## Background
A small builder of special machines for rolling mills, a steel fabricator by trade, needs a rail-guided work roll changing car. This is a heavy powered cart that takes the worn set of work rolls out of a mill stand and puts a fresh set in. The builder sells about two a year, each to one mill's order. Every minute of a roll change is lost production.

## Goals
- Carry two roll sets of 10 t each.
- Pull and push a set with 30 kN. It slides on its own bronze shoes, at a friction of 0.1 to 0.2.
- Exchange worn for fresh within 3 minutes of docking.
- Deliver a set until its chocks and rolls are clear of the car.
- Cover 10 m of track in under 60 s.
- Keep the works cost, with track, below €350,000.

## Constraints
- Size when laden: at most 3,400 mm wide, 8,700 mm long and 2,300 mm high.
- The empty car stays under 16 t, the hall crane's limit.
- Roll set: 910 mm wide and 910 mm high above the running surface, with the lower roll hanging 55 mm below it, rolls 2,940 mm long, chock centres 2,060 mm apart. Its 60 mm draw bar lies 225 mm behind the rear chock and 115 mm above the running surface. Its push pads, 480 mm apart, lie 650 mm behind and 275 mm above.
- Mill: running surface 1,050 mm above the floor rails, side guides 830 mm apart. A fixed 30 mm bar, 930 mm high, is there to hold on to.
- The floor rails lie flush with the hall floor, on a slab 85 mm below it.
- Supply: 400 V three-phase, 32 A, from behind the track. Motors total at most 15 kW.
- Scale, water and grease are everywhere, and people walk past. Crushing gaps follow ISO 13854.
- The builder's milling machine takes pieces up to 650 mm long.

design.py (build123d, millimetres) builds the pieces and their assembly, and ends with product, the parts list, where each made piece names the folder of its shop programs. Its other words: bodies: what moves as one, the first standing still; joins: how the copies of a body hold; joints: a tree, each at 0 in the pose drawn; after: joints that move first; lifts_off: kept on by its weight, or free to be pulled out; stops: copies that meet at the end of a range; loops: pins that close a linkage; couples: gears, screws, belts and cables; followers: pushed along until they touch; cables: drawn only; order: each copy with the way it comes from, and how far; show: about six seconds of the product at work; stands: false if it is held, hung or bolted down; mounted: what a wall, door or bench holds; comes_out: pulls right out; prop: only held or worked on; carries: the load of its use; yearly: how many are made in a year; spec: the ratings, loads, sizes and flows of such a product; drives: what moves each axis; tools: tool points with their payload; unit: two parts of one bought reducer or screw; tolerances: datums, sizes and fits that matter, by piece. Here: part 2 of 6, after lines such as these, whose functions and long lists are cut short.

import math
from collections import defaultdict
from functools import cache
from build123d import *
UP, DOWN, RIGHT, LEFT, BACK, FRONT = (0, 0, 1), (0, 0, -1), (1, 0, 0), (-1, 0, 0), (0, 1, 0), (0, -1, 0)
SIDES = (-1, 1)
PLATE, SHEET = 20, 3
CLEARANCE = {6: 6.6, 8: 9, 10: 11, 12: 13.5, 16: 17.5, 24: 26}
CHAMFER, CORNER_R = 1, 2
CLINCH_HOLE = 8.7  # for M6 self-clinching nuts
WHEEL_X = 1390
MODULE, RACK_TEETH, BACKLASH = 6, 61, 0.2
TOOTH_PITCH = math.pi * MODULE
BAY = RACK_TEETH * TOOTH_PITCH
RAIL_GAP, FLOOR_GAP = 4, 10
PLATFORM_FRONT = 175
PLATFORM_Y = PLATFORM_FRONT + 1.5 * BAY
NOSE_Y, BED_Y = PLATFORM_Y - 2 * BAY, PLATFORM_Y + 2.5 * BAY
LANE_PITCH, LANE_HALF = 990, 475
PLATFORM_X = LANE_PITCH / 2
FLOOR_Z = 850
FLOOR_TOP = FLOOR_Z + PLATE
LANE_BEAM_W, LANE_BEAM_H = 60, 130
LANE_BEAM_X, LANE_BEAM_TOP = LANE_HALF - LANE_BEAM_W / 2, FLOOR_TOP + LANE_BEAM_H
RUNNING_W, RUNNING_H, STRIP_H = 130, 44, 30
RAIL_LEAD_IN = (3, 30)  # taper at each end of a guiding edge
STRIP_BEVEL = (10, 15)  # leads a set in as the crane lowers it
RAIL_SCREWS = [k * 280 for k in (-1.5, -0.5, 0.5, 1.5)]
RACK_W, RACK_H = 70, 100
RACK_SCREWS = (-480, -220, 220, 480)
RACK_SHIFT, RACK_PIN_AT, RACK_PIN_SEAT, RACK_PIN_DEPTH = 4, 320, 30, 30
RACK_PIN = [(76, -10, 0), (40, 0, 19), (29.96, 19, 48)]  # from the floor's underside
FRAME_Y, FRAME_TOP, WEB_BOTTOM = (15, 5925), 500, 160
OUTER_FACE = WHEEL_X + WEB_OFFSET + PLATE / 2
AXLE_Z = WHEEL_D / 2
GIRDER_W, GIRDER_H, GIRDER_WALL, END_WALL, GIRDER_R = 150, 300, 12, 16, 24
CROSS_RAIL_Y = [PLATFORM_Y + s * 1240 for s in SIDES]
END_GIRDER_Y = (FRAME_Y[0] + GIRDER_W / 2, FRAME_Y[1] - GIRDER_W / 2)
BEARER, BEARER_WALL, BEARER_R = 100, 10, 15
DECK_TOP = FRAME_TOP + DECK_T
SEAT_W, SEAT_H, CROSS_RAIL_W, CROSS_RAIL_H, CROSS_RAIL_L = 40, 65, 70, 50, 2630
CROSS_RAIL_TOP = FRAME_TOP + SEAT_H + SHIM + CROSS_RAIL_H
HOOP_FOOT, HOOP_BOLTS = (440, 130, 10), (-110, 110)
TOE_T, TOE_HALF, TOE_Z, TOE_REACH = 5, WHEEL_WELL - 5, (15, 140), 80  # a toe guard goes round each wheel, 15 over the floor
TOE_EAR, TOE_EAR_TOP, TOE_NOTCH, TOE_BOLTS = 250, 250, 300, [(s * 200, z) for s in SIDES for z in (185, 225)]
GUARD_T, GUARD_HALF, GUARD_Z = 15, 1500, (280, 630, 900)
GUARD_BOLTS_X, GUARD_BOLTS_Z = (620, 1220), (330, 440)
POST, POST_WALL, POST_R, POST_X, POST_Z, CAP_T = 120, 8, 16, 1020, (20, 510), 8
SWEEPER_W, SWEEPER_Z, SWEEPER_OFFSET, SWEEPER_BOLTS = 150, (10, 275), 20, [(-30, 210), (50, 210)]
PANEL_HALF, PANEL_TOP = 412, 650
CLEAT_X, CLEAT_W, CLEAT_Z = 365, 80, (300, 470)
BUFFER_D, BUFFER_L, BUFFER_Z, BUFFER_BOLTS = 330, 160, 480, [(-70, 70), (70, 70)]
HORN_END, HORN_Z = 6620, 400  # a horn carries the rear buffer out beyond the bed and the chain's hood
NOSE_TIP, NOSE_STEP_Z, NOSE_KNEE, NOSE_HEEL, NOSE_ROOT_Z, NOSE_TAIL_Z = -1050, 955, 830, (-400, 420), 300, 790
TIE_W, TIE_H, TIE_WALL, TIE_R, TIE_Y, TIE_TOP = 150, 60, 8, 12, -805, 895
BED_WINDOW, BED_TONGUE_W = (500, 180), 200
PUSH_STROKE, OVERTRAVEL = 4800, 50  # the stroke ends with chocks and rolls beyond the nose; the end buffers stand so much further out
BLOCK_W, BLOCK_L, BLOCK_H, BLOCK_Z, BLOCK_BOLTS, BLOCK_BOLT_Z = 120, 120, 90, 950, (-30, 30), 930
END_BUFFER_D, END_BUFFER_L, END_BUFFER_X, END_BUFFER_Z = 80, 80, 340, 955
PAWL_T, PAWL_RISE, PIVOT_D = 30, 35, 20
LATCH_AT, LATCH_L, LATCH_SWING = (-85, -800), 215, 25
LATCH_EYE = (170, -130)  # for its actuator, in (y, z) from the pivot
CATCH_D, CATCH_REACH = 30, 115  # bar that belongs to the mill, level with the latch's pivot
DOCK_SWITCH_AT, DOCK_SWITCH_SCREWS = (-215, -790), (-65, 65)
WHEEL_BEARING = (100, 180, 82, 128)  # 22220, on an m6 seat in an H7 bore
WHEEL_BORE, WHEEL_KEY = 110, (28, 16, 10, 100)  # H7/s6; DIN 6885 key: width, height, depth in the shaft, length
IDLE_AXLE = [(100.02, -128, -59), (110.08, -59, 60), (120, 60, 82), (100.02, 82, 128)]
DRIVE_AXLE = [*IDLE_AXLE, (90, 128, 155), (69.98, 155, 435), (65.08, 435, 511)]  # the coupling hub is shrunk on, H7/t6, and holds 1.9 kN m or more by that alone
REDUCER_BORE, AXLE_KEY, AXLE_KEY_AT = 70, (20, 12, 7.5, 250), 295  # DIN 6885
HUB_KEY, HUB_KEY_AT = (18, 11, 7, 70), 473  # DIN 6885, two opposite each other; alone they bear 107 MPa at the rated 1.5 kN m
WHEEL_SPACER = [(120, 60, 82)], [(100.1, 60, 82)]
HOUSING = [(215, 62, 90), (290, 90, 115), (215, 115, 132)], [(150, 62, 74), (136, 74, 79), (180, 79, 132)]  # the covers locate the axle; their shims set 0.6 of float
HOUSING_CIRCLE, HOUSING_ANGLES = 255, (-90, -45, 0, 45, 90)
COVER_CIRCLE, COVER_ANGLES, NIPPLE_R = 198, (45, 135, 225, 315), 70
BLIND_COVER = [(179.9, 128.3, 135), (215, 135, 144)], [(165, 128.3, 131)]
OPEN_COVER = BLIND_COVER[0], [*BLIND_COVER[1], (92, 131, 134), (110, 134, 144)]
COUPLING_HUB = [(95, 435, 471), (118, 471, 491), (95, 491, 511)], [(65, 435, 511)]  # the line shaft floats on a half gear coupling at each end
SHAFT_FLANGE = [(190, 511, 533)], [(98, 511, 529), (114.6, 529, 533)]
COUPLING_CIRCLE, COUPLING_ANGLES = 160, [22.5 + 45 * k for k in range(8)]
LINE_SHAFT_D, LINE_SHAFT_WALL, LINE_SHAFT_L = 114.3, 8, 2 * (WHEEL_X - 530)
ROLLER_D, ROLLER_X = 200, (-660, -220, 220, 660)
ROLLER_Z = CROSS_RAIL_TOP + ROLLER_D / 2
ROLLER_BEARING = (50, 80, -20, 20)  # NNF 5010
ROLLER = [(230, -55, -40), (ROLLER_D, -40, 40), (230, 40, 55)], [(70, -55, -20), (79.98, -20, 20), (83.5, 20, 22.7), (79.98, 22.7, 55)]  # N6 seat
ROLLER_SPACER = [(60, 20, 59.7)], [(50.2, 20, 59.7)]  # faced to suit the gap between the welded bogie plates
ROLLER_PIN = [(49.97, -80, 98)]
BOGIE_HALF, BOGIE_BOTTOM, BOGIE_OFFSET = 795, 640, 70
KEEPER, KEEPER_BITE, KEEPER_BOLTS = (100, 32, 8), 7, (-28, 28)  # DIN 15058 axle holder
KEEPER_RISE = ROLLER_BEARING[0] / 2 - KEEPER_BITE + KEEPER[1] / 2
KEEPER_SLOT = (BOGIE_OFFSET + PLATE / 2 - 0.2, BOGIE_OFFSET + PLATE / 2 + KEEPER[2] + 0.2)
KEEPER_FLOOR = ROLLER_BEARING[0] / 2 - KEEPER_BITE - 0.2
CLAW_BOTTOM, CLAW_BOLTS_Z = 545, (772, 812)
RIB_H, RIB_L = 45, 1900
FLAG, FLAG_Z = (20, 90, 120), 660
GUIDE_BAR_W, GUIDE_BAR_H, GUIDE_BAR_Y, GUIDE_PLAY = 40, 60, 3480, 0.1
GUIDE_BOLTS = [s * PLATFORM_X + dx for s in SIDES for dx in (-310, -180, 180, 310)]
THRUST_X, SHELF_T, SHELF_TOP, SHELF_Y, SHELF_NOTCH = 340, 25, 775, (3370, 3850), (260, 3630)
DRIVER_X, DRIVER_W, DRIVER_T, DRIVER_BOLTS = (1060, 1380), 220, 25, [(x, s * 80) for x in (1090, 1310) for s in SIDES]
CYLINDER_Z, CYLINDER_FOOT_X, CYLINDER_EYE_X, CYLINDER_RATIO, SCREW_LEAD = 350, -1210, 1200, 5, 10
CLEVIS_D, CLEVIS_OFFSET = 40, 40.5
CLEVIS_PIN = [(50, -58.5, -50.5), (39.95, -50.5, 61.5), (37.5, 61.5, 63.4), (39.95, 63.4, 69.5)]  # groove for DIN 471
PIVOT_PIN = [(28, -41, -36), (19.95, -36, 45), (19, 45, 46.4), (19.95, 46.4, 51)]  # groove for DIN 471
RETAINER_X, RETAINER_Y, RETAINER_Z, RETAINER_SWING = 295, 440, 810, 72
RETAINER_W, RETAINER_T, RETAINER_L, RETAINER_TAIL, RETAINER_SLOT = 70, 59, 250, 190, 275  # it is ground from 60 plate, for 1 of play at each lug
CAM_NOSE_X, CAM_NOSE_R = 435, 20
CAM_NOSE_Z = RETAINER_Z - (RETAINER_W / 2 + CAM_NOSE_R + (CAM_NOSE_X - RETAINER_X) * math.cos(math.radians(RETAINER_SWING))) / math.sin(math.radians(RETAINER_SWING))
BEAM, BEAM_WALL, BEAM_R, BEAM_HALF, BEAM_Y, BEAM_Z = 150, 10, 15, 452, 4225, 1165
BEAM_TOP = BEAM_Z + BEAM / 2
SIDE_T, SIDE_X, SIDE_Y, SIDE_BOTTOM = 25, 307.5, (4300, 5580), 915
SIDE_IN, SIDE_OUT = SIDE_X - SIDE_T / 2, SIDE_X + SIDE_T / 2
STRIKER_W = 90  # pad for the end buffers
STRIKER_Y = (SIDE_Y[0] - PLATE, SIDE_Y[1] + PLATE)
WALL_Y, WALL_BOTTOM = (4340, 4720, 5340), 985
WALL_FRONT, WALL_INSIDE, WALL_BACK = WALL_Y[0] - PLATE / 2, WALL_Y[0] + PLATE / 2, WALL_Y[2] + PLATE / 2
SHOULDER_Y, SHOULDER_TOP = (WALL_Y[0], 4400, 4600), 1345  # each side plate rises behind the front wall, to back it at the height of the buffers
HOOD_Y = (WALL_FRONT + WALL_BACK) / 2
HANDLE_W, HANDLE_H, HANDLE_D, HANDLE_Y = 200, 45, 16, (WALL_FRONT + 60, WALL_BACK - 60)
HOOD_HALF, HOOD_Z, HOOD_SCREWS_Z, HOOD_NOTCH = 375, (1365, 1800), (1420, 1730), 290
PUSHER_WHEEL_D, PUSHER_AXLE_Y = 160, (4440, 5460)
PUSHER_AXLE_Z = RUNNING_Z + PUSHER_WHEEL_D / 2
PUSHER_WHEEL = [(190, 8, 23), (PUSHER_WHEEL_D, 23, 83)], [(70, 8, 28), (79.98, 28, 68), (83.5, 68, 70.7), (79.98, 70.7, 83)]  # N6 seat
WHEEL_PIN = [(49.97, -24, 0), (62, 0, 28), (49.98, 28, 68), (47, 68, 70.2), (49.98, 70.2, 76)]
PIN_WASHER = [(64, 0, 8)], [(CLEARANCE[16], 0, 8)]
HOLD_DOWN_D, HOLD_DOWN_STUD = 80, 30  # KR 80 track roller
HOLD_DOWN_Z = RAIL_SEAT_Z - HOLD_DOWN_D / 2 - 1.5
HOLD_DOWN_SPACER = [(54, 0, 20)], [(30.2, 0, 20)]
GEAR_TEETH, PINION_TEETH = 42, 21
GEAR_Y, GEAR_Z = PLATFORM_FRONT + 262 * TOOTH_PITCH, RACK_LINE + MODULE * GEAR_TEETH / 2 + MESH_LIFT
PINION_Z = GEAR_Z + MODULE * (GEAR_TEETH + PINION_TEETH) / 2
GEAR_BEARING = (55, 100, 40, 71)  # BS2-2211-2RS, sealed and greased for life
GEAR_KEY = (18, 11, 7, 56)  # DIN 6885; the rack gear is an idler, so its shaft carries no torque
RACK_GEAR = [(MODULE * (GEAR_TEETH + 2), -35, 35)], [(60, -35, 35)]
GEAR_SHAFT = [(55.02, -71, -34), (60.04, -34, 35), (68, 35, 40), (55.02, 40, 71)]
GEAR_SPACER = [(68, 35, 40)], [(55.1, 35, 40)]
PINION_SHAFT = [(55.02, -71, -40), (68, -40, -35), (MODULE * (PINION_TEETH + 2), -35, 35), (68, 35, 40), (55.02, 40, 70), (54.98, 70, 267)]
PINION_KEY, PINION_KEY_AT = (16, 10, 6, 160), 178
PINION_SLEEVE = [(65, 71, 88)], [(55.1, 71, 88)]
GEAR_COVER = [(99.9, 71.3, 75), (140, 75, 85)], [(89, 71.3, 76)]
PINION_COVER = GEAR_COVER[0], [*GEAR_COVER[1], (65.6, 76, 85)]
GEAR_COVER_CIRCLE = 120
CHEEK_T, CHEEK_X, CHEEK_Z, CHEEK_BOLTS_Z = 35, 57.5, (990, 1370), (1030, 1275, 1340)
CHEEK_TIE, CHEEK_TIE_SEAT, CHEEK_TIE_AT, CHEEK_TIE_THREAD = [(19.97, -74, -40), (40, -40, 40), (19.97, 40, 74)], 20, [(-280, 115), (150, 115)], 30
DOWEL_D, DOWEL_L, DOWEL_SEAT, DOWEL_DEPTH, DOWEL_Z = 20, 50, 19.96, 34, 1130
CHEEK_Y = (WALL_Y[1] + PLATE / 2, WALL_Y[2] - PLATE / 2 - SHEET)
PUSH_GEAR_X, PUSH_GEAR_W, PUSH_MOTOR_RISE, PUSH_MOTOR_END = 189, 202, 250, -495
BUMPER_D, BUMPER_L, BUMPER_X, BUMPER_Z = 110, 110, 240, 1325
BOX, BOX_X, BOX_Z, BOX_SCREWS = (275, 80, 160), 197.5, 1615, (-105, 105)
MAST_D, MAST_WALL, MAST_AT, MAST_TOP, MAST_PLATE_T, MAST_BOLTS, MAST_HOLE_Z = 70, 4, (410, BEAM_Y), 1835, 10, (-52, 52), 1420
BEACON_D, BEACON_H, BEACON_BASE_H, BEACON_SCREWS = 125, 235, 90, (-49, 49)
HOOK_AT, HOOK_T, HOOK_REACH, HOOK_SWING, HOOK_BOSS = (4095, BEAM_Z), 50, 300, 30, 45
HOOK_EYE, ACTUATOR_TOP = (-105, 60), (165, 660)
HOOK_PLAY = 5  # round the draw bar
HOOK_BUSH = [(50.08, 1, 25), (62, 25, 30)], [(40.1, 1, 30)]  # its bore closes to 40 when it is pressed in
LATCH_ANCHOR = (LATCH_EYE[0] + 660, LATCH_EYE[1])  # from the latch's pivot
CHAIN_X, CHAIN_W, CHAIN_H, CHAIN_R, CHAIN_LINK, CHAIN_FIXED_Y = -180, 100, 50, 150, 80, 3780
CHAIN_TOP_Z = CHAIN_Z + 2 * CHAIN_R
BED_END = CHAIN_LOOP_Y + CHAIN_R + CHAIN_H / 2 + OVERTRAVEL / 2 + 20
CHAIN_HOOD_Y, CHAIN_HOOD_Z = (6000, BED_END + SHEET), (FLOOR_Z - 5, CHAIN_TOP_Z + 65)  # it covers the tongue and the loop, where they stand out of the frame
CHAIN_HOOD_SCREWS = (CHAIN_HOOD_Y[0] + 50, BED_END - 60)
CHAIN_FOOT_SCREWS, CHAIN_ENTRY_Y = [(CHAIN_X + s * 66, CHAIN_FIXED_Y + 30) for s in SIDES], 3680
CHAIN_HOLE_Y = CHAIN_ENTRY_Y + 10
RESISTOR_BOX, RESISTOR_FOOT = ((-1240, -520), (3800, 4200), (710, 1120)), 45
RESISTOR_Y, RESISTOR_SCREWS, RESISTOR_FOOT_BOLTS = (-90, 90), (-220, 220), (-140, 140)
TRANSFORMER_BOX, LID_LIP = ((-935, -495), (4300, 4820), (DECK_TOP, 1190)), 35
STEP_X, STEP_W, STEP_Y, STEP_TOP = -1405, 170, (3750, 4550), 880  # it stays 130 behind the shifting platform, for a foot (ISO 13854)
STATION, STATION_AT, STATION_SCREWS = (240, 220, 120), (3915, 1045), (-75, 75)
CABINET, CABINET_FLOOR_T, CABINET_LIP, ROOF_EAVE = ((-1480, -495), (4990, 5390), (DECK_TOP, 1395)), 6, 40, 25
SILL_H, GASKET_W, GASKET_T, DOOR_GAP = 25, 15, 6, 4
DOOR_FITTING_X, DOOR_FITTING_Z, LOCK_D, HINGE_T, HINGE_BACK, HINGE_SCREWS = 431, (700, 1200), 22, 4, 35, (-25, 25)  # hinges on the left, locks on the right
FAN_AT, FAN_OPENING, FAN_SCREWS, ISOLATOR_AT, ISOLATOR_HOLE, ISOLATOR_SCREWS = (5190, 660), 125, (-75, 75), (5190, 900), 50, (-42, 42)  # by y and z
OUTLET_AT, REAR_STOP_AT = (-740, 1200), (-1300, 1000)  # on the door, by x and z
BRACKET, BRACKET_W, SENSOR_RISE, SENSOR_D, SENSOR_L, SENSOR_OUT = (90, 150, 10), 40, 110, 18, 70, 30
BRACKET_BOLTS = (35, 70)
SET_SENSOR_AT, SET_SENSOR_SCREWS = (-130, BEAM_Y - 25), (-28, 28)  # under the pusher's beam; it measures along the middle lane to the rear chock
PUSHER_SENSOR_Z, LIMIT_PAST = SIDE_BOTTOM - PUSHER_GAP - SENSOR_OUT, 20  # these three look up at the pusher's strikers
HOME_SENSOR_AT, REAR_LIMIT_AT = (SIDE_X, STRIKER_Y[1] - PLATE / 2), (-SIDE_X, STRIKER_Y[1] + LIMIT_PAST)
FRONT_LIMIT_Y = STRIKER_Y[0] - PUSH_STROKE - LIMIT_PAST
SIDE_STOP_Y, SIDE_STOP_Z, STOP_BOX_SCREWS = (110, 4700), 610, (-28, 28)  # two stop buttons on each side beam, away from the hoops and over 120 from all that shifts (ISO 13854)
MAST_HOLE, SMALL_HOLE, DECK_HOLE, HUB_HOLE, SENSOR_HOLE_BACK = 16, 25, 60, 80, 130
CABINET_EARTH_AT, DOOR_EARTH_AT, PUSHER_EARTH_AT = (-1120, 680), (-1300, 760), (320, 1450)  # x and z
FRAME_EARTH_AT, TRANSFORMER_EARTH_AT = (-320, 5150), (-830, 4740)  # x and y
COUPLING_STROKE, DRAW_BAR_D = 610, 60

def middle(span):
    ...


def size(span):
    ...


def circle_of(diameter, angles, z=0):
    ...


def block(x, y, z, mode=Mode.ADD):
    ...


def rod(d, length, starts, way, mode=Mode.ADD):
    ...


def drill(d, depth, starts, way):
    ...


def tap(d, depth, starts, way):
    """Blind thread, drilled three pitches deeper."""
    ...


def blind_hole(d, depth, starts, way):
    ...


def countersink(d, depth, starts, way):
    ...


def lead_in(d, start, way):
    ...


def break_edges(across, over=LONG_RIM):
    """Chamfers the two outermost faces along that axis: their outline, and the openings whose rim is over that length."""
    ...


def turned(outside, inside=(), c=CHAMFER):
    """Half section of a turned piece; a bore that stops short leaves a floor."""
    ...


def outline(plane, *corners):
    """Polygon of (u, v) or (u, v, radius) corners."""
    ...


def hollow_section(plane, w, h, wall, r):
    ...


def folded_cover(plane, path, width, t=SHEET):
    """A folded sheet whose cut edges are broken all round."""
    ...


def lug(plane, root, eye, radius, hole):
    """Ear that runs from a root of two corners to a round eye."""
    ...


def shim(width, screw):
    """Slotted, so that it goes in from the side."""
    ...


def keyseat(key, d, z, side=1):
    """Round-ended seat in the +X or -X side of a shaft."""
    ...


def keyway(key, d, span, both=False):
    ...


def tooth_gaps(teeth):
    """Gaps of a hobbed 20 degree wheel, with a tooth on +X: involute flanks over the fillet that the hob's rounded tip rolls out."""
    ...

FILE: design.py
def make_hoop_foot():
    with BuildPart() as p:
        with BuildSketch(Plane.YZ):
            RectangleRounded(*HOOP_FOOT[:2], 8)
            with Locations(*[(y, 0) for y in HOOP_BOLTS]):
                Circle(CLEARANCE[12] / 2, mode=Mode.SUBTRACT)
        extrude(amount=HOOP_FOOT[2] / 2, both=True)
        break_edges(Axis.X)
    return p.part


# Guards

def make_corner_guard():
    with BuildPart() as p:
        low, corner, top = GUARD_Z
        extrude(outline(Plane.XZ, (LANE_HALF + 3, low), (GUARD_HALF, low, 5), (GUARD_HALF, corner, 5), (LANE_HALF + 3, top)), GUARD_T / 2, both=True)
        drill(CLEARANCE[16], GUARD_T, [(x, -GUARD_T / 2, z) for x in GUARD_BOLTS_X for z in GUARD_BOLTS_Z], BACK)
        break_edges(Axis.Y)
    return p.part


def make_support_post():
    with BuildPart() as p:
        extrude(hollow_section(Plane.XY, POST, POST, POST_WALL, POST_R), size(POST_Z) - 2 * CAP_T)
        drill(8, POST_WALL, [(0, POST / 2, 40)], FRONT)  # vent
        break_edges(Axis.Z)
    return p.part


def make_post_cap():
    with BuildPart() as p:
        with BuildSketch():
            RectangleRounded(POST - 6, POST - 6, POST_R - 3)
        extrude(amount=CAP_T)
    return p.part


def make_rail_sweeper():
    with BuildPart() as p:
        x0, x1 = SWEEPER_OFFSET - SWEEPER_W / 2, SWEEPER_OFFSET + SWEEPER_W / 2
        extrude(outline(Plane.XZ, (x0, SWEEPER_Z[0], 8), (x1, SWEEPER_Z[0], 8), (x1, SWEEPER_Z[1]), (x0, SWEEPER_Z[1])), GUARD_T / 2, both=True)
        drill(CLEARANCE[16], GUARD_T, [(x, -GUARD_T / 2, z) for x, z in SWEEPER_BOLTS], BACK)
    return p.part


TOE_FACE = OUTER_FACE - WHEEL_X + TOE_T
TOE_PATH = [(-TOE_REACH, -TOE_HALF), (TOE_FACE, -TOE_HALF), (TOE_FACE, TOE_HALF), (-TOE_REACH, TOE_HALF)]
TOE_EAR_CORNERS = [(-TOE_EAR, middle(TOE_Z)), (TOE_EAR, middle(TOE_Z)), (TOE_EAR, TOE_EAR_TOP, 15), (-TOE_EAR, TOE_EAR_TOP, 15)]


def make_toe_guard():
    """Its ends cross the rail ahead of the wheel and behind it, and its side is notched for the bearing housing."""
    with BuildPart() as p:
        folded_cover(Plane.XY.offset(middle(TOE_Z)), TOE_PATH, size(TOE_Z), TOE_T)
        side = Plane.YZ.offset(TOE_FACE - TOE_T)
        with BuildPart():
            extrude(outline(side, *TOE_EAR_CORNERS), TOE_T)
            break_edges(Axis.X)
        with BuildSketch(side):
            with Locations((0, AXLE_Z + TOE_NOTCH / 2)):
                SlotCenterToCenter(TOE_NOTCH, TOE_NOTCH, rotation=90)
            with Locations(*TOE_BOLTS):
                Circle(CLEARANCE[10] / 2)
        extrude(amount=TOE_T, mode=Mode.SUBTRACT)
    return p.part


def make_buffer_horn():
    with BuildPart() as p:
        extrude(hollow_section(Plane.YZ, BEARER, BEARER, BEARER_WALL, BEARER_R), HORN_END - PLATE - FRAME_Y[1])
        drill(8, BEARER_WALL, [(60, 0, -BEARER / 2)], UP)  # vent
    return p.part


def make_buffer_seat():
    with BuildPart() as p:
        with BuildSketch():
            Circle(BUFFER_D / 2)
            with Locations(*BUFFER_BOLTS):
                Circle(CLEARANCE[16] / 2, mode=Mode.SUBTRACT)
        extrude(amount=-PLATE)
        break_edges(Axis.Z)
    return p.part


def make_buffer_panel():
    with BuildPart() as p:
        block((-PANEL_HALF, PANEL_HALF), (-GUARD_T / 2, GUARD_T / 2), (GUARD_Z[0], PANEL_TOP))
        bolts = [(s * CLEAT_X, z) for s in SIDES for z in GUARD_BOLTS_Z] + [(x, BUFFER_Z + z) for x, z in BUFFER_BOLTS]
        drill(CLEARANCE[16], GUARD_T, [(x, -GUARD_T / 2, z) for x, z in bolts], BACK)
        break_edges(Axis.Y)
    return p.part


def make_panel_cleat():
    with BuildPart() as p:
        block((-CLEAT_W / 2, CLEAT_W / 2), (-PLATE / 2, PLATE / 2), CLEAT_Z)
        drill(CLEARANCE[16], PLATE, [(0, -PLATE / 2, z) for z in GUARD_BOLTS_Z], BACK)
    return p.part


# Nose, bed and lanes

def rail_screws(bays):
    return [(bay - (bays - 1) / 2) * BAY + dy for bay in range(bays) for dy in RAIL_SCREWS]


def rack_screws(bays, places=RACK_SCREWS):
    return [(bay - (bays - 1) / 2) * BAY + dy for bay in range(bays) for dy in places]


def rack_pins(bays):
    return rack_screws(bays, [RACK_PIN_AT])


def rack_holes(lanes, bays, z):
    """Slots for the racks' bolts and wide holes for their pins, in a floor whose underside is at z."""
    with BuildSketch(Plane.XY.offset(z), mode=Mode.PRIVATE) as holes:
        with Locations(*[(x, y) for x in lanes for y in rack_screws(bays)]):
            SlotCenterToCenter(2 * RACK_SHIFT, CLEARANCE[16], rotation=90)
        with Locations(*[(x, y) for x in lanes for y in rack_pins(bays)]):
            Circle(RACK_PIN[1][0] / 2 + RACK_SHIFT)
    extrude(holes.sketch, PLATE, mode=Mode.SUBTRACT)


BLOCK_OFFSET = OVERTRAVEL + END_BUFFER_L + BLOCK_L / 2
FRONT_BLOCK_Y, REAR_BLOCK_Y = STRIKER_Y[0] - PUSH_STROKE - BLOCK_OFFSET, STRIKER_Y[1] + BLOCK_OFFSET


def make_nose_cheek():
    """Its tip comes to the mill at the end of the dock buffer's stroke, and bears on it while a set is pulled out."""
    with BuildPart() as p:
        front, back = NOSE_Y - (BAY - RAIL_GAP) / 2, PLATFORM_FRONT - FLOOR_GAP / 2
        girder, tail, low = (FRAME_Y[0], FRAME_Y[0] + GIRDER_W), CROSS_RAIL_Y[0] - GIRDER_W / 2, FRAME_TOP - GIRDER_H + GIRDER_R
        corners = [(back, LANE_BEAM_TOP, CORNER_R), (front, LANE_BEAM_TOP, CORNER_R), (front, NOSE_STEP_Z, 10), (NOSE_TIP, NOSE_STEP_Z, CORNER_R), (NOSE_TIP, NOSE_KNEE, CORNER_R), NOSE_HEEL,
                   (girder[0], NOSE_ROOT_Z), (girder[0], FRAME_TOP, 10), (girder[1], FRAME_TOP, 10), (girder[1], low, CORNER_R), (tail, low, CORNER_R), (tail, FRAME_TOP - GIRDER_R), (back, NOSE_TAIL_Z, 30)]
        extrude(outline(Plane.YZ, *corners), LANE_BEAM_W / 2, both=True)
        tap(16, 38, [(0, NOSE_Y + y, LANE_BEAM_TOP) for y in rail_screws(1)], DOWN)
        drill(CLEARANCE[16], LANE_BEAM_W, [(-LANE_BEAM_W / 2, FRONT_BLOCK_Y + dy, BLOCK_BOLT_Z) for dy in BLOCK_BOLTS], RIGHT)
        tap(10, 16, [(LANE_BEAM_W / 2, FRONT_LIMIT_Y, PUSHER_SENSOR_Z - dz) for dz in BRACKET_BOLTS], LEFT)
        break_edges(Axis.X)
    return p.part


def make_nose_tie():
    with BuildPart() as p:
        extrude(hollow_section(Plane.YZ, TIE_W, TIE_H, TIE_WALL, TIE_R), LANE_HALF - LANE_BEAM_W, both=True)
        drill(6, TIE_WALL, [(DOCK_SWITCH_AT[0] + dx, DOCK_SWITCH_AT[1] - TIE_Y, TIE_H / 2) for dx in DOCK_SWITCH_SCREWS], DOWN)
        drill(8, TIE_WALL, [(0, 0, -TIE_H / 2)], UP)  # vent
    return p.part


def make_bed_web():
    with BuildPart() as p:
        with BuildSketch(Plane.YZ):
            Rectangle(2 * BAY - 2 * PLATE, FLOOR_Z - FRAME_TOP)
            with GridLocations(700, 0, 3, 1):
                SlotOverall(*BED_WINDOW, mode=Mode.SUBTRACT)
        extrude(amount=PLATE / 2, both=True)
        break_edges(Axis.X)
    return p.part


def make_bed_floor():
    """A tongue at its rear carries the energy chain and its hood."""
    with BuildPart() as p:
        front, back, end = FLOOR_GAP / 2 - BAY, BAY, BED_END - BED_Y
        left, right = (CHAIN_X + s * BED_TONGUE_W / 2 for s in SIDES)
        extrude(outline(Plane.XY, (-LANE_HALF, front), (LANE_HALF, front), (LANE_HALF, back), (right, back, 50), (right, end, 20), (left, end, 20), (left, back, 50), (-LANE_HALF, back)), PLATE)
        drill(HUB_HOLE, PLATE, [(CHAIN_X, CHAIN_HOLE_Y - BED_Y, 0)], UP)
        rack_holes([0], 2, 0)
        for x, way in ((left, RIGHT), (right, LEFT)):
            tap(8, 17, [(x, y - BED_Y, PLATE / 2) for y in CHAIN_HOOD_SCREWS], way)
        drill(8, PLATE, [(x, y - BED_Y, 0) for x, y in (*CHAIN_FOOT_SCREWS, FRAME_EARTH_AT)], UP)
        drill(SENSOR_D, PLATE, [(x, y - BED_Y, 0) for x, y in (HOME_SENSOR_AT, REAR_LIMIT_AT)], UP)
        break_edges(Axis.Z)
    return p.part


THRUST_AT = [(s * THRUST_X, GUIDE_BAR_Y + k * (GUIDE_BAR_W + GUIDE_PLAY + HOLD_DOWN_D) / 2) for s in SIDES for k in SIDES]


def make_guide_shelf():
    """It stands out of the bed, under the platform, and is notched for the cables that rise to the chain."""
    with BuildPart() as p:
        (front, back), (notch, throat), half = SHELF_Y, SHELF_NOTCH, LANE_BEAM_X - PLATE / 2
        right = [(half, front, 30), (half, back), (notch, back), (notch, throat, 40)]
        extrude(outline(Plane.XY, *right, *[(-c[0], *c[1:]) for c in right[::-1]]), SHELF_T)
        drill(HOLD_DOWN_STUD, SHELF_T, [(x, y, 0) for x, y in THRUST_AT], UP)
        break_edges(Axis.Z)
    return p.part


def make_bed_beam():
    with BuildPart() as p:
        Box(LANE_BEAM_W, 2 * BAY - FLOOR_GAP, LANE_BEAM_H)
        tap(16, 38, [(0, y, LANE_BEAM_H / 2) for y in rail_screws(2)], DOWN)
        drill(CLEARANCE[16], LANE_BEAM_W, [(-LANE_BEAM_W / 2, REAR_BLOCK_Y + dy - BED_Y, BLOCK_BOLT_Z - FLOOR_TOP - LANE_BEAM_H / 2) for dy in BLOCK_BOLTS], RIGHT)
        break_edges(Axis.Y)
    return p.part


def make_lane_beam():
    with BuildPart() as p:
        Box(LANE_BEAM_W, 3 * BAY - FLOOR_GAP, LANE_BEAM_H)
        tap(16, 38, [(0, y, LANE_BEAM_H / 2) for y in rail_screws(3)], DOWN)
        break_edges(Axis.Y)
    return p.part


def make_rail_shim():
    with BuildPart() as p:
        shim(LANE_BEAM_W, 16)
    return p.part


def rail_plan(inner, outer, tapered):
    """Outline of one length; the edges in tapered lead in at both ends."""
    end, (step, run) = (BAY - RAIL_GAP) / 2, RAIL_LEAD_IN
    edges = [[(x - s * step, -s * end), (x, s * (run - end)), (x, s * (end - run)), (x - s * step, s * end)] if x in tapered else [(x, -s * end), (x, s * end)] for s, x in zip(SIDES, (inner, outer))]
    return outline(Plane.XY, *edges[1], *edges[0])


def make_running_rail():
    with BuildPart() as p:
        inner = LANE_BEAM_W / 2 - RUNNING_W
        extrude(rail_plan(inner, LANE_BEAM_W / 2, [inner]), RUNNING_H)
        drill(CLEARANCE[16], RUNNING_H, [(0, y, 0) for y in RAIL_SCREWS], UP)
        break_edges(Axis.Z)
    return p.part


def make_guide_strip():
    with BuildPart() as p:
        edges = [s * LANE_BEAM_W / 2 for s in SIDES]
        extrude(rail_plan(*edges, edges), STRIP_H)
        break_edges(Axis.Z)
        across, down = STRIP_BEVEL
        extrude(outline(Plane.XZ, (edges[0], STRIP_H - down), (edges[0] + across, STRIP_H), (edges[0], STRIP_H)), BAY / 2, both=True, mode=Mode.SUBTRACT)
        countersink(16, STRIP_H, [(0, y, STRIP_H) for y in RAIL_SCREWS], DOWN)
    return p.part


def make_rack():
    """It starts and ends in a tooth gap, so that the pitch runs on from bay to bay; z = 0 is the pitch line."""
    with BuildPart() as p:
        block((RAIL_GAP / 2, BAY - RAIL_GAP / 2), (-RACK_W / 2, RACK_W / 2), (MODULE - RACK_H, MODULE))
        half = lambda z: (TOOTH_PITCH + BACKLASH) / 4 + z * math.tan(math.radians(20))
        root, top = -1.25 * MODULE, MODULE + 1
        gap = outline(Plane.XY, (-half(root), root, 0.2 * MODULE), (half(root), root, 0.2 * MODULE), (half(top), top), (-half(top), top))
        with BuildSketch(Plane.XZ):
            with Locations(*[(k * TOOTH_PITCH, 0) for k in range(RACK_TEETH + 1)]):
                add(gap)
        extrude(amount=RACK_W, both=True, mode=Mode.SUBTRACT)
        tap(16, 32, [(BAY / 2 + x, 0, MODULE - RACK_H) for x in RACK_SCREWS], UP)
        blind_hole(RACK_PIN_SEAT, RACK_PIN_DEPTH, [(BAY / 2 + RACK_PIN_AT, 0, MODULE - RACK_H)], UP)
    return p.part


def make_rack_pin():
    with BuildPart() as p:
        revolve(turned(RACK_PIN))
    return p.part


CHAIN_HOOD_PATH = [(CHAIN_HOOD_Y[1], CHAIN_HOOD_Z[0]), (CHAIN_HOOD_Y[1], CHAIN_HOOD_Z[1]), (CHAIN_HOOD_Y[0], CHAIN_HOOD_Z[1])]


def make_chain_hood():
    with BuildPart() as p:
        folded_cover(Plane.YZ, CHAIN_HOOD_PATH, BED_TONGUE_W)
    return p.part


def make_chain_hood_side():
    with BuildPart() as p:
        (front, back), (low, top) = CHAIN_HOOD_Y, CHAIN_HOOD_Z
        extrude(outline(Plane.YZ, (front, low, 10), (back, low), (back, top, 2 * SHEET), (front, top)), SHEET / 2, both=True)
        drill(CLEARANCE[8], SHEET, [(-SHEET / 2, y, FLOOR_Z + PLATE / 2) for y in CHAIN_HOOD_SCREWS], RIGHT)
        break_edges(Axis.X)
    return p.part


def make_pusher_stop():
    with BuildPart() as p:
        Box(BLOCK_W, BLOCK_L, BLOCK_H)
        tap(16, 36, [(BLOCK_W / 2, y, BLOCK_BOLT_Z - BLOCK_Z) for y in BLOCK_BOLTS], LEFT)
        for s in SIDES:
            tap(12, 28, [(END_BUFFER_X - (LANE_HALF - LANE_BEAM_W - BLOCK_W / 2), s * BLOCK_L / 2, END_BUFFER_Z - BLOCK_Z)], (0, -s, 0))
        break_edges(Axis.X)
    return p.part


def make_pawl_lug():
    with BuildPart() as p:
        extrude(lug(Plane.XZ, ((-38, -PAWL_RISE), (38, -PAWL_RISE)), (0, 0), 26, PIVOT_D), PLATE / 2, both=True)
    return p.part


def make_retainer():
    """Upright, with the middle of its lane toward +X."""
    with BuildPart() as p:
        half = RETAINER_W / 2
        extrude(outline(Plane.XZ, (-half, RETAINER_L, 12), (-half, 0), (-half - 60, -RETAINER_TAIL, 15), (half, -RETAINER_TAIL, 15), (half, 0), (half - 40, RETAINER_L, 12)), RETAINER_T / 2, both=True)
        drill(CLEVIS_D, RETAINER_T, [(0, -RETAINER_T / 2, 0)], BACK)
        break_edges(Axis.Y)
    return p.part


def make_retainer_lug():
    with BuildPart() as p:
        rise = FLOOR_Z - RETAINER_Z
        extrude(lug(Plane.XZ, ((70, rise), (-70, rise)), (0, 0), 38, CLEVIS_D), PLATE / 2, both=True)
        lead_in(CLEVIS_D, (0, -PLATE / 2, 0), BACK)
    return p.part


def make_retainer_cam():
    """Welded to the inside of a nose cheek; the retainer's tail rides up over its rounded corner."""
    with BuildPart() as p:
        root, out, top = LANE_HALF - LANE_BEAM_W, CAM_NOSE_X + CAM_NOSE_R, CAM_NOSE_Z + CAM_NOSE_R
        extrude(outline(Plane.XZ, (root, FRAME_TOP), (root, 610), (out, 630), (out, top, CAM_NOSE_R), (root - 40, top, 10), (root - 40, FRAME_TOP + 30)), PLATE / 2, both=True)
    return p.part


def make_dock_latch():
    """Its jaw pulls in line with the pivot, so that the push doesn't open it. Its tail arches over the nose tie, down to the actuator."""
    with BuildPart() as p:
        rise, jaw, throat, back = PAWL_RISE, -CATCH_REACH - CATCH_D / 2 - 3, CATCH_D / 2 + 3, 68
        y, z = LATCH_EYE
        tail = [(88, 8, 10), (y - 26, z - 28, 20), (y + 40, z - 28, 20), (125, back - 10, 40)]
        extrude(outline(Plane.XZ, (-LATCH_L, 35, 10), (jaw - 15, -32, 8), (jaw, -32, 5), (jaw, throat, 12), (throat + 8 - CATCH_REACH, throat, 12), (-66, -rise), (-45, -rise), (-35, 5 - rise),
                        (12, 5 - rise, 14), *tail, (-60, back), (-LATCH_L, back, 15)), PAWL_T / 2, both=True)
        drill(PIVOT_D, PAWL_T, [(0, -PAWL_T / 2, 0), (y, -PAWL_T / 2, z)], BACK)
        break_edges(Axis.Y)
    return p.part


def make_latch_lug():
    """It stands on the front girder, and holds the latch's actuator."""
    with BuildPart() as p:
        y, drop = END_GIRDER_Y[0] - LATCH_AT[1] - LATCH_ANCHOR[0], FRAME_TOP - TIE_TOP - PAWL_RISE - LATCH_ANCHOR[1]
        extrude(lug(Plane.YZ, ((y - 45, drop), (y + 45, drop)), (0, 0), 26, PIVOT_D), PLATE / 2, both=True)
        break_edges(Axis.X)
    return p.part


def make_pivot_pin():
    with BuildPart() as p:
        revolve(turned(PIVOT_PIN))
    return p.part


def make_clevis_pin():
    with BuildPart() as p:
        revolve(turned(CLEVIS_PIN))
    return p.part


# Wheelsets

def make_idle_axle():
    with BuildPart() as p:
        revolve(turned(IDLE_AXLE))
    return p.part


def make_drive_axle():
    with BuildPart() as p:
        revolve(turned(DRIVE_AXLE))
        keyseat(WHEEL_KEY, WHEEL_BORE, 0)
        keyseat(AXLE_KEY, REDUCER_BORE, AXLE_KEY_AT)
        for s in SIDES:
            keyseat(HUB_KEY, COUPLING_HUB[1][0][0], HUB_KEY_AT, s)
    return p.part


def make_wheel_spacer():
    with BuildPart() as p:
        revolve(turned(*WHEEL_SPACER))
    return p.part


def make_bearing_housing():
    with BuildPart() as p:
        revolve(turned(*HOUSING))
        _, seat, face = HOUSING[0][1]
        drill(CLEARANCE[16], face - seat, circle_of(HOUSING_CIRCLE, HOUSING_ANGLES, face), DOWN)
        tap(8, 16, circle_of(COVER_CIRCLE, COVER_ANGLES, HOUSING[0][-1][2]), DOWN)
    return p.part


def cover_holes(rows, circle):
    _, seat, face = rows[0][-1]
    drill(CLEARANCE[8], face - seat, circle_of(circle, COVER_ANGLES, face), DOWN)


def make_blind_cover():
    with BuildPart() as p:
        revolve(turned(*BLIND_COVER))
        cover_holes(BLIND_COVER, COVER_CIRCLE)
        drill(8, PLATE, [(NIPPLE_R, 0, BLIND_COVER[0][-1][2])], DOWN)
    return p.part


def make_open_cover():
    with BuildPart() as p:
        revolve(turned(*OPEN_COVER))
        cover_holes(OPEN_COVER, COVER_CIRCLE)
        drill(8, PLATE, [(NIPPLE_R, 0, OPEN_COVER[0][-1][2])], DOWN)
    return p.part

def make_cover_shim():
    """Its thickness is picked to suit the width over the welded webs."""
    with BuildPart() as p:
        with BuildSketch():
            Circle(HOUSING[0][-1][0] / 2)
            Circle(WHEEL_BEARING[1] / 2 + 0.5, mode=Mode.SUBTRACT)
            with Locations(*circle_of(COVER_CIRCLE, COVER_ANGLES)):
                Circle(CLEARANCE[8] / 2, mode=Mode.SUBTRACT)
        extrude(amount=SHEET)
    return p.part


def make_shaft_flange():
    with BuildPart() as p:
        revolve(turned(*SHAFT_FLANGE))
        drill(CLEARANCE[12], size(SHAFT_FLANGE[0][0][1:]), circle_of(COUPLING_CIRCLE, COUPLING_ANGLES, SHAFT_FLANGE[0][0][2]), DOWN)
    return p.part


def make_line_shaft():
    with BuildPart() as p:
        Cylinder(LINE_SHAFT_D / 2, LINE_SHAFT_L)
        Cylinder(LINE_SHAFT_D / 2 - LINE_SHAFT_WALL, LINE_SHAFT_L, mode=Mode.SUBTRACT)
    return p.part


# Shift platform

def make_platform_floor():
    with BuildPart() as p:
        Box(LANE_PITCH + 2 * LANE_HALF, 3 * BAY - FLOOR_GAP, PLATE)
        rack_holes([s * PLATFORM_X for s in SIDES], 3, -PLATE / 2)
        drill(CLEARANCE[16], PLATE, [(x, GUIDE_BAR_Y - PLATFORM_Y, -PLATE / 2) for x in GUIDE_BOLTS], UP)
        drill(CLEARANCE[16], PLATE, [(x - PLATFORM_X, y, -PLATE / 2) for x, y in DRIVER_BOLTS], UP)
        with BuildSketch():
            with Locations(*[(s * (PLATFORM_X + RETAINER_X + (RETAINER_W - RETAINER_SLOT) / 2), RETAINER_Y - PLATFORM_Y) for s in SIDES]):
                RectangleRounded(RETAINER_SLOT, RETAINER_T + 6, 3)
        extrude(amount=PLATE / 2, both=True, mode=Mode.SUBTRACT)
        break_edges(Axis.Z)
    return p.part


def make_guide_bar():
    with BuildPart() as p:
        Box(RIB_L, GUIDE_BAR_W, GUIDE_BAR_H)
        tap(16, 32, [(x, 0, GUIDE_BAR_H / 2) for x in GUIDE_BOLTS], DOWN)
        break_edges(Axis.X)
    return p.part


def make_floor_rib():
    with BuildPart() as p:
        Box(RIB_L, PLATE, RIB_H)
        break_edges(Axis.X)
    return p.part


def make_bogie_plate():
    with BuildPart() as p:
        block((-BOGIE_HALF, BOGIE_HALF), (-PLATE / 2, PLATE / 2), (BOGIE_BOTTOM - ROLLER_Z, FLOOR_Z - ROLLER_Z))
        drill(ROLLER_BEARING[0], PLATE, [(x, -PLATE / 2, 0) for x in ROLLER_X], BACK)
        drill(10, PLATE, [(x + dx, -PLATE / 2, KEEPER_RISE) for x in ROLLER_X for dx in KEEPER_BOLTS], BACK)
        for s in SIDES:
            tap(10, 20, [(s * BOGIE_HALF, 0, z - ROLLER_Z) for z in CLAW_BOLTS_Z], (-s, 0, 0))
        break_edges(Axis.Y)
    return p.part


def make_rail_claw():
    """It sweeps the cross rail, hooks under its head against lifting, and meets the stop screw."""
    with BuildPart() as p:
        half, head, neck = BOGIE_OFFSET + PLATE, CROSS_RAIL_W / 2 + 6, SEAT_W / 2 + 6
        under, over, top = CROSS_RAIL_TOP - CROSS_RAIL_H - 2, CROSS_RAIL_TOP + 2, FLOOR_Z - PLATE
        side = [(neck, CLAW_BOTTOM), (half, CLAW_BOTTOM, 15), (half, top), (-half, top), (-half, CLAW_BOTTOM, 15), (-neck, CLAW_BOTTOM)]
        extrude(outline(Plane.YZ, *side, (-neck, under), (-head, under, 3), (-head, over, 3), (head, over, 3), (head, under, 3), (neck, under)), PLATE / 2, both=True)
        drill(CLEARANCE[10], PLATE, [(-PLATE / 2, s * BOGIE_OFFSET, z) for s in SIDES for z in CLAW_BOLTS_Z], RIGHT)
        break_edges(Axis.X)
    return p.part


def make_driver_plate():
    """It is pinned to the shift rod in the open frame, and bolted to the platform from above."""
    with BuildPart() as p:
        with BuildSketch():
            with Locations((middle(DRIVER_X), 0)):
                RectangleRounded(size(DRIVER_X), DRIVER_W, 10)
        extrude(amount=DRIVER_T)
        drill(16, DRIVER_T, [(x, y, 0) for x, y in DRIVER_BOLTS], UP)
        break_edges(Axis.Z)
    return p.part


def make_platform_lug():
    with BuildPart() as p:
        rise = FLOOR_Z - DRIVER_T - CYLINDER_Z
        extrude(lug(Plane.XZ, ((160, rise), (-100, rise)), (0, 0), 50, CLEVIS_D), PLATE / 2, both=True)
        lead_in(CLEVIS_D, (0, -PLATE / 2, 0), BACK)
        break_edges(Axis.Y)
    return p.part


def make_sensor_flag():
    with BuildPart() as p:
        Box(*FLAG)
    return p.part


def make_shift_roller():
    with BuildPart() as p:
        revolve(turned(*ROLLER))
    return p.part


def make_roller_pin():
    with BuildPart() as p:
        revolve(turned(ROLLER_PIN))
        radius = ROLLER_BEARING[0] / 2
        block((KEEPER_FLOOR, radius), (-radius, radius), KEEPER_SLOT, Mode.SUBTRACT)
    return p.part


def make_roller_spacer():
    with BuildPart() as p:
        revolve(turned(*ROLLER_SPACER, c=0.5))
    return p.part


def make_keeper_plate():
    with BuildPart() as p:
        with BuildSketch(Plane.XZ):
            RectangleRounded(*KEEPER[:2], 3)
            with Locations(*[(x, 0) for x in KEEPER_BOLTS]):
                Circle(CLEARANCE[10] / 2, mode=Mode.SUBTRACT)
        extrude(amount=KEEPER[2] / 2, both=True)
    return p.part


# Pusher

def make_pusher_beam():
    with BuildPart() as p:
        extrude(hollow_section(Plane.YZ, BEAM, BEAM, BEAM_WALL, BEAM_R), BEAM_HALF, both=True)
        drill(10, BEAM_WALL, [(MAST_AT[0], y, BEAM / 2) for y in MAST_BOLTS], DOWN)
        drill(6, BEAM_WALL, [(SET_SENSOR_AT[0] + dx, SET_SENSOR_AT[1] - BEAM_Y, -BEAM / 2) for dx in SET_SENSOR_SCREWS], UP)
        drill(8, BEAM_WALL, [(0, 0, -BEAM / 2)], UP)  # vent
        break_edges(Axis.X)
    return p.part


def make_beam_cap():
    with BuildPart() as p:
        with BuildSketch(Plane.YZ):
            RectangleRounded(BEAM - 6, BEAM - 6, BEAM_R - 3)
        extrude(amount=CAP_T / 2, both=True)
    return p.part


def make_pusher_side():
    with BuildPart() as p:
        (y0, y1), top = SIDE_Y, BEAM_TOP - BEAM_R
        rise, crest, foot = SHOULDER_Y
        shoulder = [(foot, top), (crest, SHOULDER_TOP), (rise, SHOULDER_TOP), (rise, top)]
        extrude(outline(Plane.YZ, (y0, SIDE_BOTTOM), (y1, SIDE_BOTTOM), (y1, BEAM_TOP - 90), (y1 - 80, top), *shoulder, (y0, top)), SIDE_T / 2, both=True)
        drill(ROLLER_BEARING[0], SIDE_T, [(-SIDE_T / 2, y, PUSHER_AXLE_Z) for y in PUSHER_AXLE_Y], RIGHT)
        drill(HOLD_DOWN_STUD, SIDE_T, [(-SIDE_T / 2, y, HOLD_DOWN_Z) for y in PUSHER_AXLE_Y], RIGHT)
        break_edges(Axis.X)
    return p.part


def make_striker():
    with BuildPart() as p:
        Box(STRIKER_W, PLATE, END_BUFFER_D)
    return p.part


def pusher_wall():
    half, top = HOOD_HALF - SHEET, HOOD_Z[1] - SHEET
    right = [(SIDE_IN, WALL_BOTTOM), (SIDE_IN, HOOD_Z[0], 10), (half, HOOD_Z[0]), (half, top, 6)]
    extrude(outline(Plane.XZ, *right, *[(-c[0], *c[1:]) for c in right[::-1]]), PLATE / 2, both=True)
    for s in SIDES:
        tap(8, 17, [(s * half, 0, z) for z in HOOD_SCREWS_Z], (-s, 0, 0))


def make_front_wall():
    with BuildPart() as p:
        pusher_wall()
        drill(CLEARANCE[16], PLATE, [(s * BUMPER_X, -PLATE / 2, BUMPER_Z) for s in SIDES], BACK)
        drill(CLEARANCE[8], PLATE, [(s * BOX_X + dx, -PLATE / 2, BOX_Z) for s in SIDES for dx in BOX_SCREWS], BACK)
        drill(SMALL_HOLE, PLATE, [(s * BOX_X, -PLATE / 2, BOX_Z) for s in SIDES], BACK)
        drill(8, PLATE, [(PUSHER_EARTH_AT[0], -PLATE / 2, PUSHER_EARTH_AT[1])], BACK)
        break_edges(Axis.Y)
    return p.part


def make_rear_wall():
    """The gear unit is bolted and dowelled between two of them."""
    with BuildPart() as p:
        pusher_wall()
        drill(CLEARANCE[16], PLATE, [(s * CHEEK_X, -PLATE / 2, z) for s in SIDES for z in CHEEK_BOLTS_Z], BACK)
        drill(DOWEL_SEAT, PLATE, [(s * CHEEK_X, -PLATE / 2, DOWEL_Z) for s in SIDES], BACK)
        drill(HUB_HOLE, PLATE, [(CHAIN_X, -PLATE / 2, CHAIN_TOP_Z)], BACK)
        drill(8, PLATE, [(x, -PLATE / 2, CHAIN_TOP_Z) for x, _ in CHAIN_FOOT_SCREWS], BACK)
        break_edges(Axis.Y)
    return p.part


HOOD_PATH = [(HOOD_HALF, HOOD_Z[0]), (HOOD_HALF, HOOD_Z[1]), (-HOOD_HALF, HOOD_Z[1]), (-HOOD_HALF, HOOD_Z[0])]


def make_pusher_hood():
    with BuildPart() as p:
        folded_cover(Plane.XZ, HOOD_PATH, WALL_BACK - WALL_FRONT)
        with BuildSketch(Plane.YZ.offset(-HOOD_HALF)):
            with Locations((GEAR_Y - HOOD_Y, PINION_Z + PUSH_MOTOR_RISE - HOOD_NOTCH / 2)):
                SlotCenterToCenter(HOOD_NOTCH, HOOD_NOTCH, rotation=90)
        extrude(amount=SHEET, mode=Mode.SUBTRACT)
        drill(CLEARANCE[8], 2 * HOOD_HALF, [(-HOOD_HALF, y - HOOD_Y, z) for y in WALL_Y for z in HOOD_SCREWS_Z], RIGHT)
        drill(CLEARANCE[8], SHEET, [(s * HANDLE_W / 2, y - HOOD_Y, HOOD_Z[1]) for s in SIDES for y in HANDLE_Y], DOWN)
    return p.part


def make_pusher_wheel():
    with BuildPart() as p:
        revolve(turned(*PUSHER_WHEEL))
    return p.part


def make_wheel_pin():
    with BuildPart() as p:
        revolve(turned(WHEEL_PIN))
        tap(16, 28, [(0, 0, WHEEL_PIN[0][1])], UP)
    return p.part


def make_pin_washer():
    with BuildPart() as p:
        revolve(turned(*PIN_WASHER))
    return p.part


def make_hold_down_spacer():
    with BuildPart() as p:
        revolve(turned(*HOLD_DOWN_SPACER))
    return p.part


def make_gear_cheek():
    """Its origin is the axis of the rack gear. It serves left and right, so its bearing seats have a lead-in on both faces."""
    with BuildPart() as p:
        x0, x1 = (y - GEAR_Y for y in CHEEK_Y)
        block((x0, x1), [z - GEAR_Z for z in CHEEK_Z], (-CHEEK_T / 2, CHEEK_T / 2))
        for rise in (0, PINION_Z - GEAR_Z):
            drill(GEAR_BEARING[1], CHEEK_T, [(0, rise, CHEEK_T / 2)], DOWN)
            for s in SIDES:
                lead_in(GEAR_BEARING[1], (0, rise, s * CHEEK_T / 2), (0, 0, -s))
            drill(8, CHEEK_T, [(x, rise + y, z) for x, y, z in circle_of(GEAR_COVER_CIRCLE, COVER_ANGLES, CHEEK_T / 2)], DOWN)
        for x, way in ((x0, RIGHT), (x1, LEFT)):
            tap(16, 31, [(x, z - GEAR_Z, 0) for z in CHEEK_BOLTS_Z], way)
            blind_hole(DOWEL_SEAT, DOWEL_DEPTH, [(x, DOWEL_Z - GEAR_Z, 0)], way)
        drill(CHEEK_TIE_SEAT, CHEEK_T, [(*where, CHEEK_T / 2) for where in CHEEK_TIE_AT], DOWN)
    return p.part


def make_cheek_tie():
    with BuildPart() as p:
        revolve(turned(CHEEK_TIE))
        for s in SIDES:
            tap(12, CHEEK_TIE_THREAD, [(0, 0, s * CHEEK_TIE[-1][2])], (0, 0, -s))
    return p.part


def make_cheek_shim():
    """Its thickness is picked to suit the gap between the welded walls."""
    with BuildPart() as p:
        with BuildSketch(Plane.XZ):
            with Locations((0, middle(CHEEK_Z))):
                RectangleRounded(CHEEK_T, size(CHEEK_Z), 3)
            with Locations(*[(0, z) for z in CHEEK_BOLTS_Z]):
                Circle(CLEARANCE[16] / 2, mode=Mode.SUBTRACT)
            with Locations((0, DOWEL_Z)):
                Circle(DOWEL_D / 2 + 1, mode=Mode.SUBTRACT)
        extrude(amount=-SHEET)
    return p.part


def make_rack_gear():
    with BuildPart() as p:
        revolve(turned(*RACK_GEAR))
        bore, *span = RACK_GEAR[1][0]
        extrude(tooth_gaps(GEAR_TEETH), span[1], both=True, mode=Mode.SUBTRACT)
        keyway(GEAR_KEY, bore, span)
    return p.part


def make_gear_shaft():
    with BuildPart() as p:
        revolve(turned(GEAR_SHAFT))
        keyseat(GEAR_KEY, RACK_GEAR[1][0][0], 0)
    return p.part


def make_gear_spacer():
    with BuildPart() as p:
        revolve(turned(*GEAR_SPACER, c=0.5))
    return p.part


def make_pinion_shaft():
    with BuildPart() as p:
        revolve(turned(PINION_SHAFT))
        extrude(tooth_gaps(PINION_TEETH), PINION_SHAFT[2][2], both=True, mode=Mode.SUBTRACT)
        keyseat(PINION_KEY, GEAR_BEARING[0], PINION_KEY_AT)
        tap(16, 28, [(0, 0, PINION_SHAFT[-1][2])], DOWN)
    return p.part


def make_pinion_sleeve():
    with BuildPart() as p:
        revolve(turned(*PINION_SLEEVE, c=0.5))
    return p.part


def make_gear_cover():
    with BuildPart() as p:
        revolve(turned(*GEAR_COVER))
        cover_holes(GEAR_COVER, GEAR_COVER_CIRCLE)
    return p.part


def make_pinion_cover():
    with BuildPart() as p:
        revolve(turned(*PINION_COVER))
        cover_holes(PINION_COVER, GEAR_COVER_CIRCLE)
    return p.part


def make_hook():
    """It lies flat with its pivot at the origin; the jaw pulls in line with the pivot, so that the load doesn't open it."""
    with BuildPart() as p:
        throat = DRAW_BAR_D / 2 + HOOK_PLAY
        jaw, tip, back = -HOOK_REACH - throat, -HOOK_REACH - 90, HOOK_EYE[1] + 28
        corners = [(HOOK_BOSS, -HOOK_BOSS, 44), (HOOK_BOSS, HOOK_BOSS - 10, 30), (HOOK_EYE[0] + 20, back, 40), (tip, back, 50), (tip, -5, 20), (jaw - 22, -55, 8), (jaw, -55, 6),
                   (jaw, throat, 28), (DRAW_BAR_D - HOOK_REACH - 5, throat, 28), (2 * DRAW_BAR_D - HOOK_REACH, -HOOK_BOSS, 40)]
        extrude(outline(Plane.XY, *corners), HOOK_T / 2, both=True)
        drill(round(HOOK_BUSH[0][0][0]), HOOK_T, [(0, 0, HOOK_T / 2)], DOWN)
        drill(PIVOT_D, HOOK_T, [(*HOOK_EYE, HOOK_T / 2)], DOWN)
        break_edges(Axis.Z)
    return p.part


def make_hook_bush():
    with BuildPart() as p:
        revolve(turned(*HOOK_BUSH, c=0.5))
    return p.part


def make_hook_lug():
    with BuildPart() as p:
        root, half = BEAM_Y - BEAM / 2 - HOOK_AT[0], BEAM / 2 - BEAM_R
        extrude(lug(Plane.YZ, ((root, -half), (root, half)), (0, 0), HOOK_BOSS, CLEVIS_D), PLATE / 2, both=True)
        lead_in(CLEVIS_D, (-PLATE / 2, 0, 0), RIGHT)
    return p.part


def make_actuator_lug():
    with BuildPart() as p:
        root, top = WALL_FRONT - HOOK_AT[0] - ACTUATOR_TOP[0], HOOD_Z[1] - SHEET - HOOK_AT[1] - ACTUATOR_TOP[1]
        extrude(lug(Plane.YZ, ((root, top - 55), (root, top)), (0, 0), 26, PIVOT_D), PLATE / 2, both=True)
    return p.part


def make_mast_foot():
    with BuildPart() as p:
        with BuildSketch():
            RectangleRounded(MAST_D + 14, BEAM - 10, 8)
            with Locations(*[(0, y) for y in MAST_BOLTS]):
                Circle(CLEARANCE[10] / 2, mode=Mode.SUBTRACT)
        extrude(amount=MAST_PLATE_T)
    return p.part


def make_beacon_mast():
    with BuildPart() as p:
        foot = BEAM_TOP + MAST_PLATE_T
        rod(MAST_D, MAST_TOP - MAST_PLATE_T - foot, [(0, 0, 0)], UP)
        drill(MAST_D - 2 * MAST_WALL, MAST_TOP, [(0, 0, 0)], UP)
        drill(MAST_HOLE, MAST_D / 2, [(0, 0, MAST_HOLE_Z - foot)], LEFT)
    return p.part


def make_mast_head():
    with BuildPart() as p:
        with BuildSketch():
            Circle(BEACON_D / 2)
            Circle(30 / 2, mode=Mode.SUBTRACT)
            with Locations(*[(x, 0) for x in BEACON_SCREWS]):
                Circle(CLEARANCE[6] / 2, mode=Mode.SUBTRACT)
        extrude(amount=MAST_PLATE_T)
    return p.part


# Rear deck

def make_step_leg():
    with BuildPart() as p:
        top = STEP_TOP - CAP_T - FRAME_TOP
        extrude(outline(Plane.XZ, (-45, 0), (45, 0), (STEP_W / 2 - 5, top), (5 - STEP_W / 2, top)), CAP_T / 2, both=True)
        break_edges(Axis.Y)
    return p.part


def make_step_web():
    with BuildPart() as p:
        Box(CAP_T, size(STEP_Y) - 4 * CAP_T, STEP_TOP - CAP_T - FRAME_TOP)
        break_edges(Axis.X)
    return p.part


def make_step_tread():
    with BuildPart() as p:
        with BuildSketch():
            RectangleRounded(STEP_W, size(STEP_Y), 8)
        extrude(amount=CAP_T)
        break_edges(Axis.Z)
    return p.part


def arch(width, height):
    return [(width / 2, -height), (width / 2, 0), (-width / 2, 0), (-width / 2, -height)]


RESISTOR_HOOD_PATH = [(size(RESISTOR_BOX[1]) / 2, -200), *arch(size(RESISTOR_BOX[1]), size(RESISTOR_BOX[2]))[1:]]
RESISTOR_END_PATH = [(0, RESISTOR_BOX[2][1] - DECK_TOP), (0, 0), (RESISTOR_FOOT, 0)]


def make_resistor_hood():
    with BuildPart() as p:
        folded_cover(Plane.YZ, RESISTOR_HOOD_PATH, size(RESISTOR_BOX[0]))
        drill(CLEARANCE[8], SHEET, [(x, y, 0) for x in RESISTOR_SCREWS for y in RESISTOR_Y], DOWN)
        with BuildSketch(Plane.XZ.offset(-size(RESISTOR_BOX[1]) / 2)):
            with Locations((0, -90)):
                with GridLocations(200, 25, 3, 3):
                    SlotOverall(160, 10)  # warm air leaves at the back
        extrude(amount=SHEET, mode=Mode.SUBTRACT)
    return p.part


def make_resistor_end():
    with BuildPart() as p:
        depth = size(RESISTOR_BOX[1])
        folded_cover(Plane.XZ, RESISTOR_END_PATH, depth)
        drill(CLEARANCE[10], SHEET, [(RESISTOR_FOOT / 2, y, 0) for y in RESISTOR_FOOT_BOLTS], UP)
        drill(CLEARANCE[8], SHEET, [(RESISTOR_FOOT / 2, 0, 0)], UP)
        station_y, station_z = STATION_AT[0] - middle(RESISTOR_BOX[1]), STATION_AT[1] - DECK_TOP
        with BuildSketch(Plane.YZ):
            with Locations((0, (RESISTOR_BOX[2][0] - DECK_TOP) / 2 + 12)):
                RectangleRounded(depth - 220, RESISTOR_BOX[2][0] - DECK_TOP - 40, 20)
            with Locations(*[(s * station_y + dy, station_z) for s in SIDES for dy in STATION_SCREWS]):
                Circle(CLEARANCE[8] / 2)
            with Locations(*[(s * station_y, station_z) for s in SIDES]):
                Circle(22 / 2)
        extrude(amount=SHEET, mode=Mode.SUBTRACT)
    return p.part


TRANSFORMER_W, TRANSFORMER_D = size(TRANSFORMER_BOX[0]), size(TRANSFORMER_BOX[1])
TRANSFORMER_SHELL_PATH = [(TRANSFORMER_W / 2, -TRANSFORMER_D / 2), (TRANSFORMER_W / 2, TRANSFORMER_D / 2), (SHEET - TRANSFORMER_W / 2, TRANSFORMER_D / 2)]
TRANSFORMER_LID_PATH = arch(TRANSFORMER_D + 2 * SHEET, LID_LIP)
TRANSFORMER_H = size(TRANSFORMER_BOX[2]) - 2 * SHEET
LID_SCREWS, LID_SCREW_DROP = (-140, 140), 22


def make_transformer_shell():
    """Two of them, turned against each other, make the walls."""
    with BuildPart() as p:
        folded_cover(Plane.XY.offset(TRANSFORMER_H / 2), TRANSFORMER_SHELL_PATH, TRANSFORMER_H)
        drill(CLINCH_HOLE, SHEET, [(x, TRANSFORMER_D / 2, size(TRANSFORMER_BOX[2]) - LID_SCREW_DROP) for x in LID_SCREWS], FRONT)
    return p.part


def make_transformer_lid():
    with BuildPart() as p:
        folded_cover(Plane.YZ, TRANSFORMER_LID_PATH, TRANSFORMER_W + 2 * SHEET)
        depth = TRANSFORMER_D + 2 * SHEET
        drill(CLEARANCE[6], depth, [(x, -depth / 2, -LID_SCREW_DROP) for x in LID_SCREWS], BACK)
    return p.part


CABINET_X, CABINET_W, CABINET_D = middle(CABINET[0]), size(CABINET[0]), size(CABINET[1])
CABINET_Z = (DECK_TOP + CABINET_FLOOR_T, CABINET[2][1] - SHEET)
CABINET_PATH = [(-CABINET_W / 2, CABINET_D - SHEET), (-CABINET_W / 2, 0), (CABINET_W / 2, 0), (CABINET_W / 2, CABINET_D - SHEET)]
WALL_SCREWS = [(y + dy, z) for (y, z), screws in ((FAN_AT, FAN_SCREWS), (ISOLATOR_AT, ISOLATOR_SCREWS)) for dy in screws]
HINGE_WALL_SCREWS = [(CABINET[1][1] - HINGE_BACK, z + dz) for z in DOOR_FITTING_Z for dz in HINGE_SCREWS]
HINGE_DOOR_SCREWS = [(CABINET_X - DOOR_FITTING_X, z + dz) for z in DOOR_FITTING_Z for dz in HINGE_SCREWS]
DOOR_SCREWS = [(x + dx, z) for (x, z), screws in ((OUTLET_AT, FAN_SCREWS), (REAR_STOP_AT, STOP_BOX_SCREWS)) for dx in screws]
DOOR_Y = CABINET[1][1] + DOOR_GAP
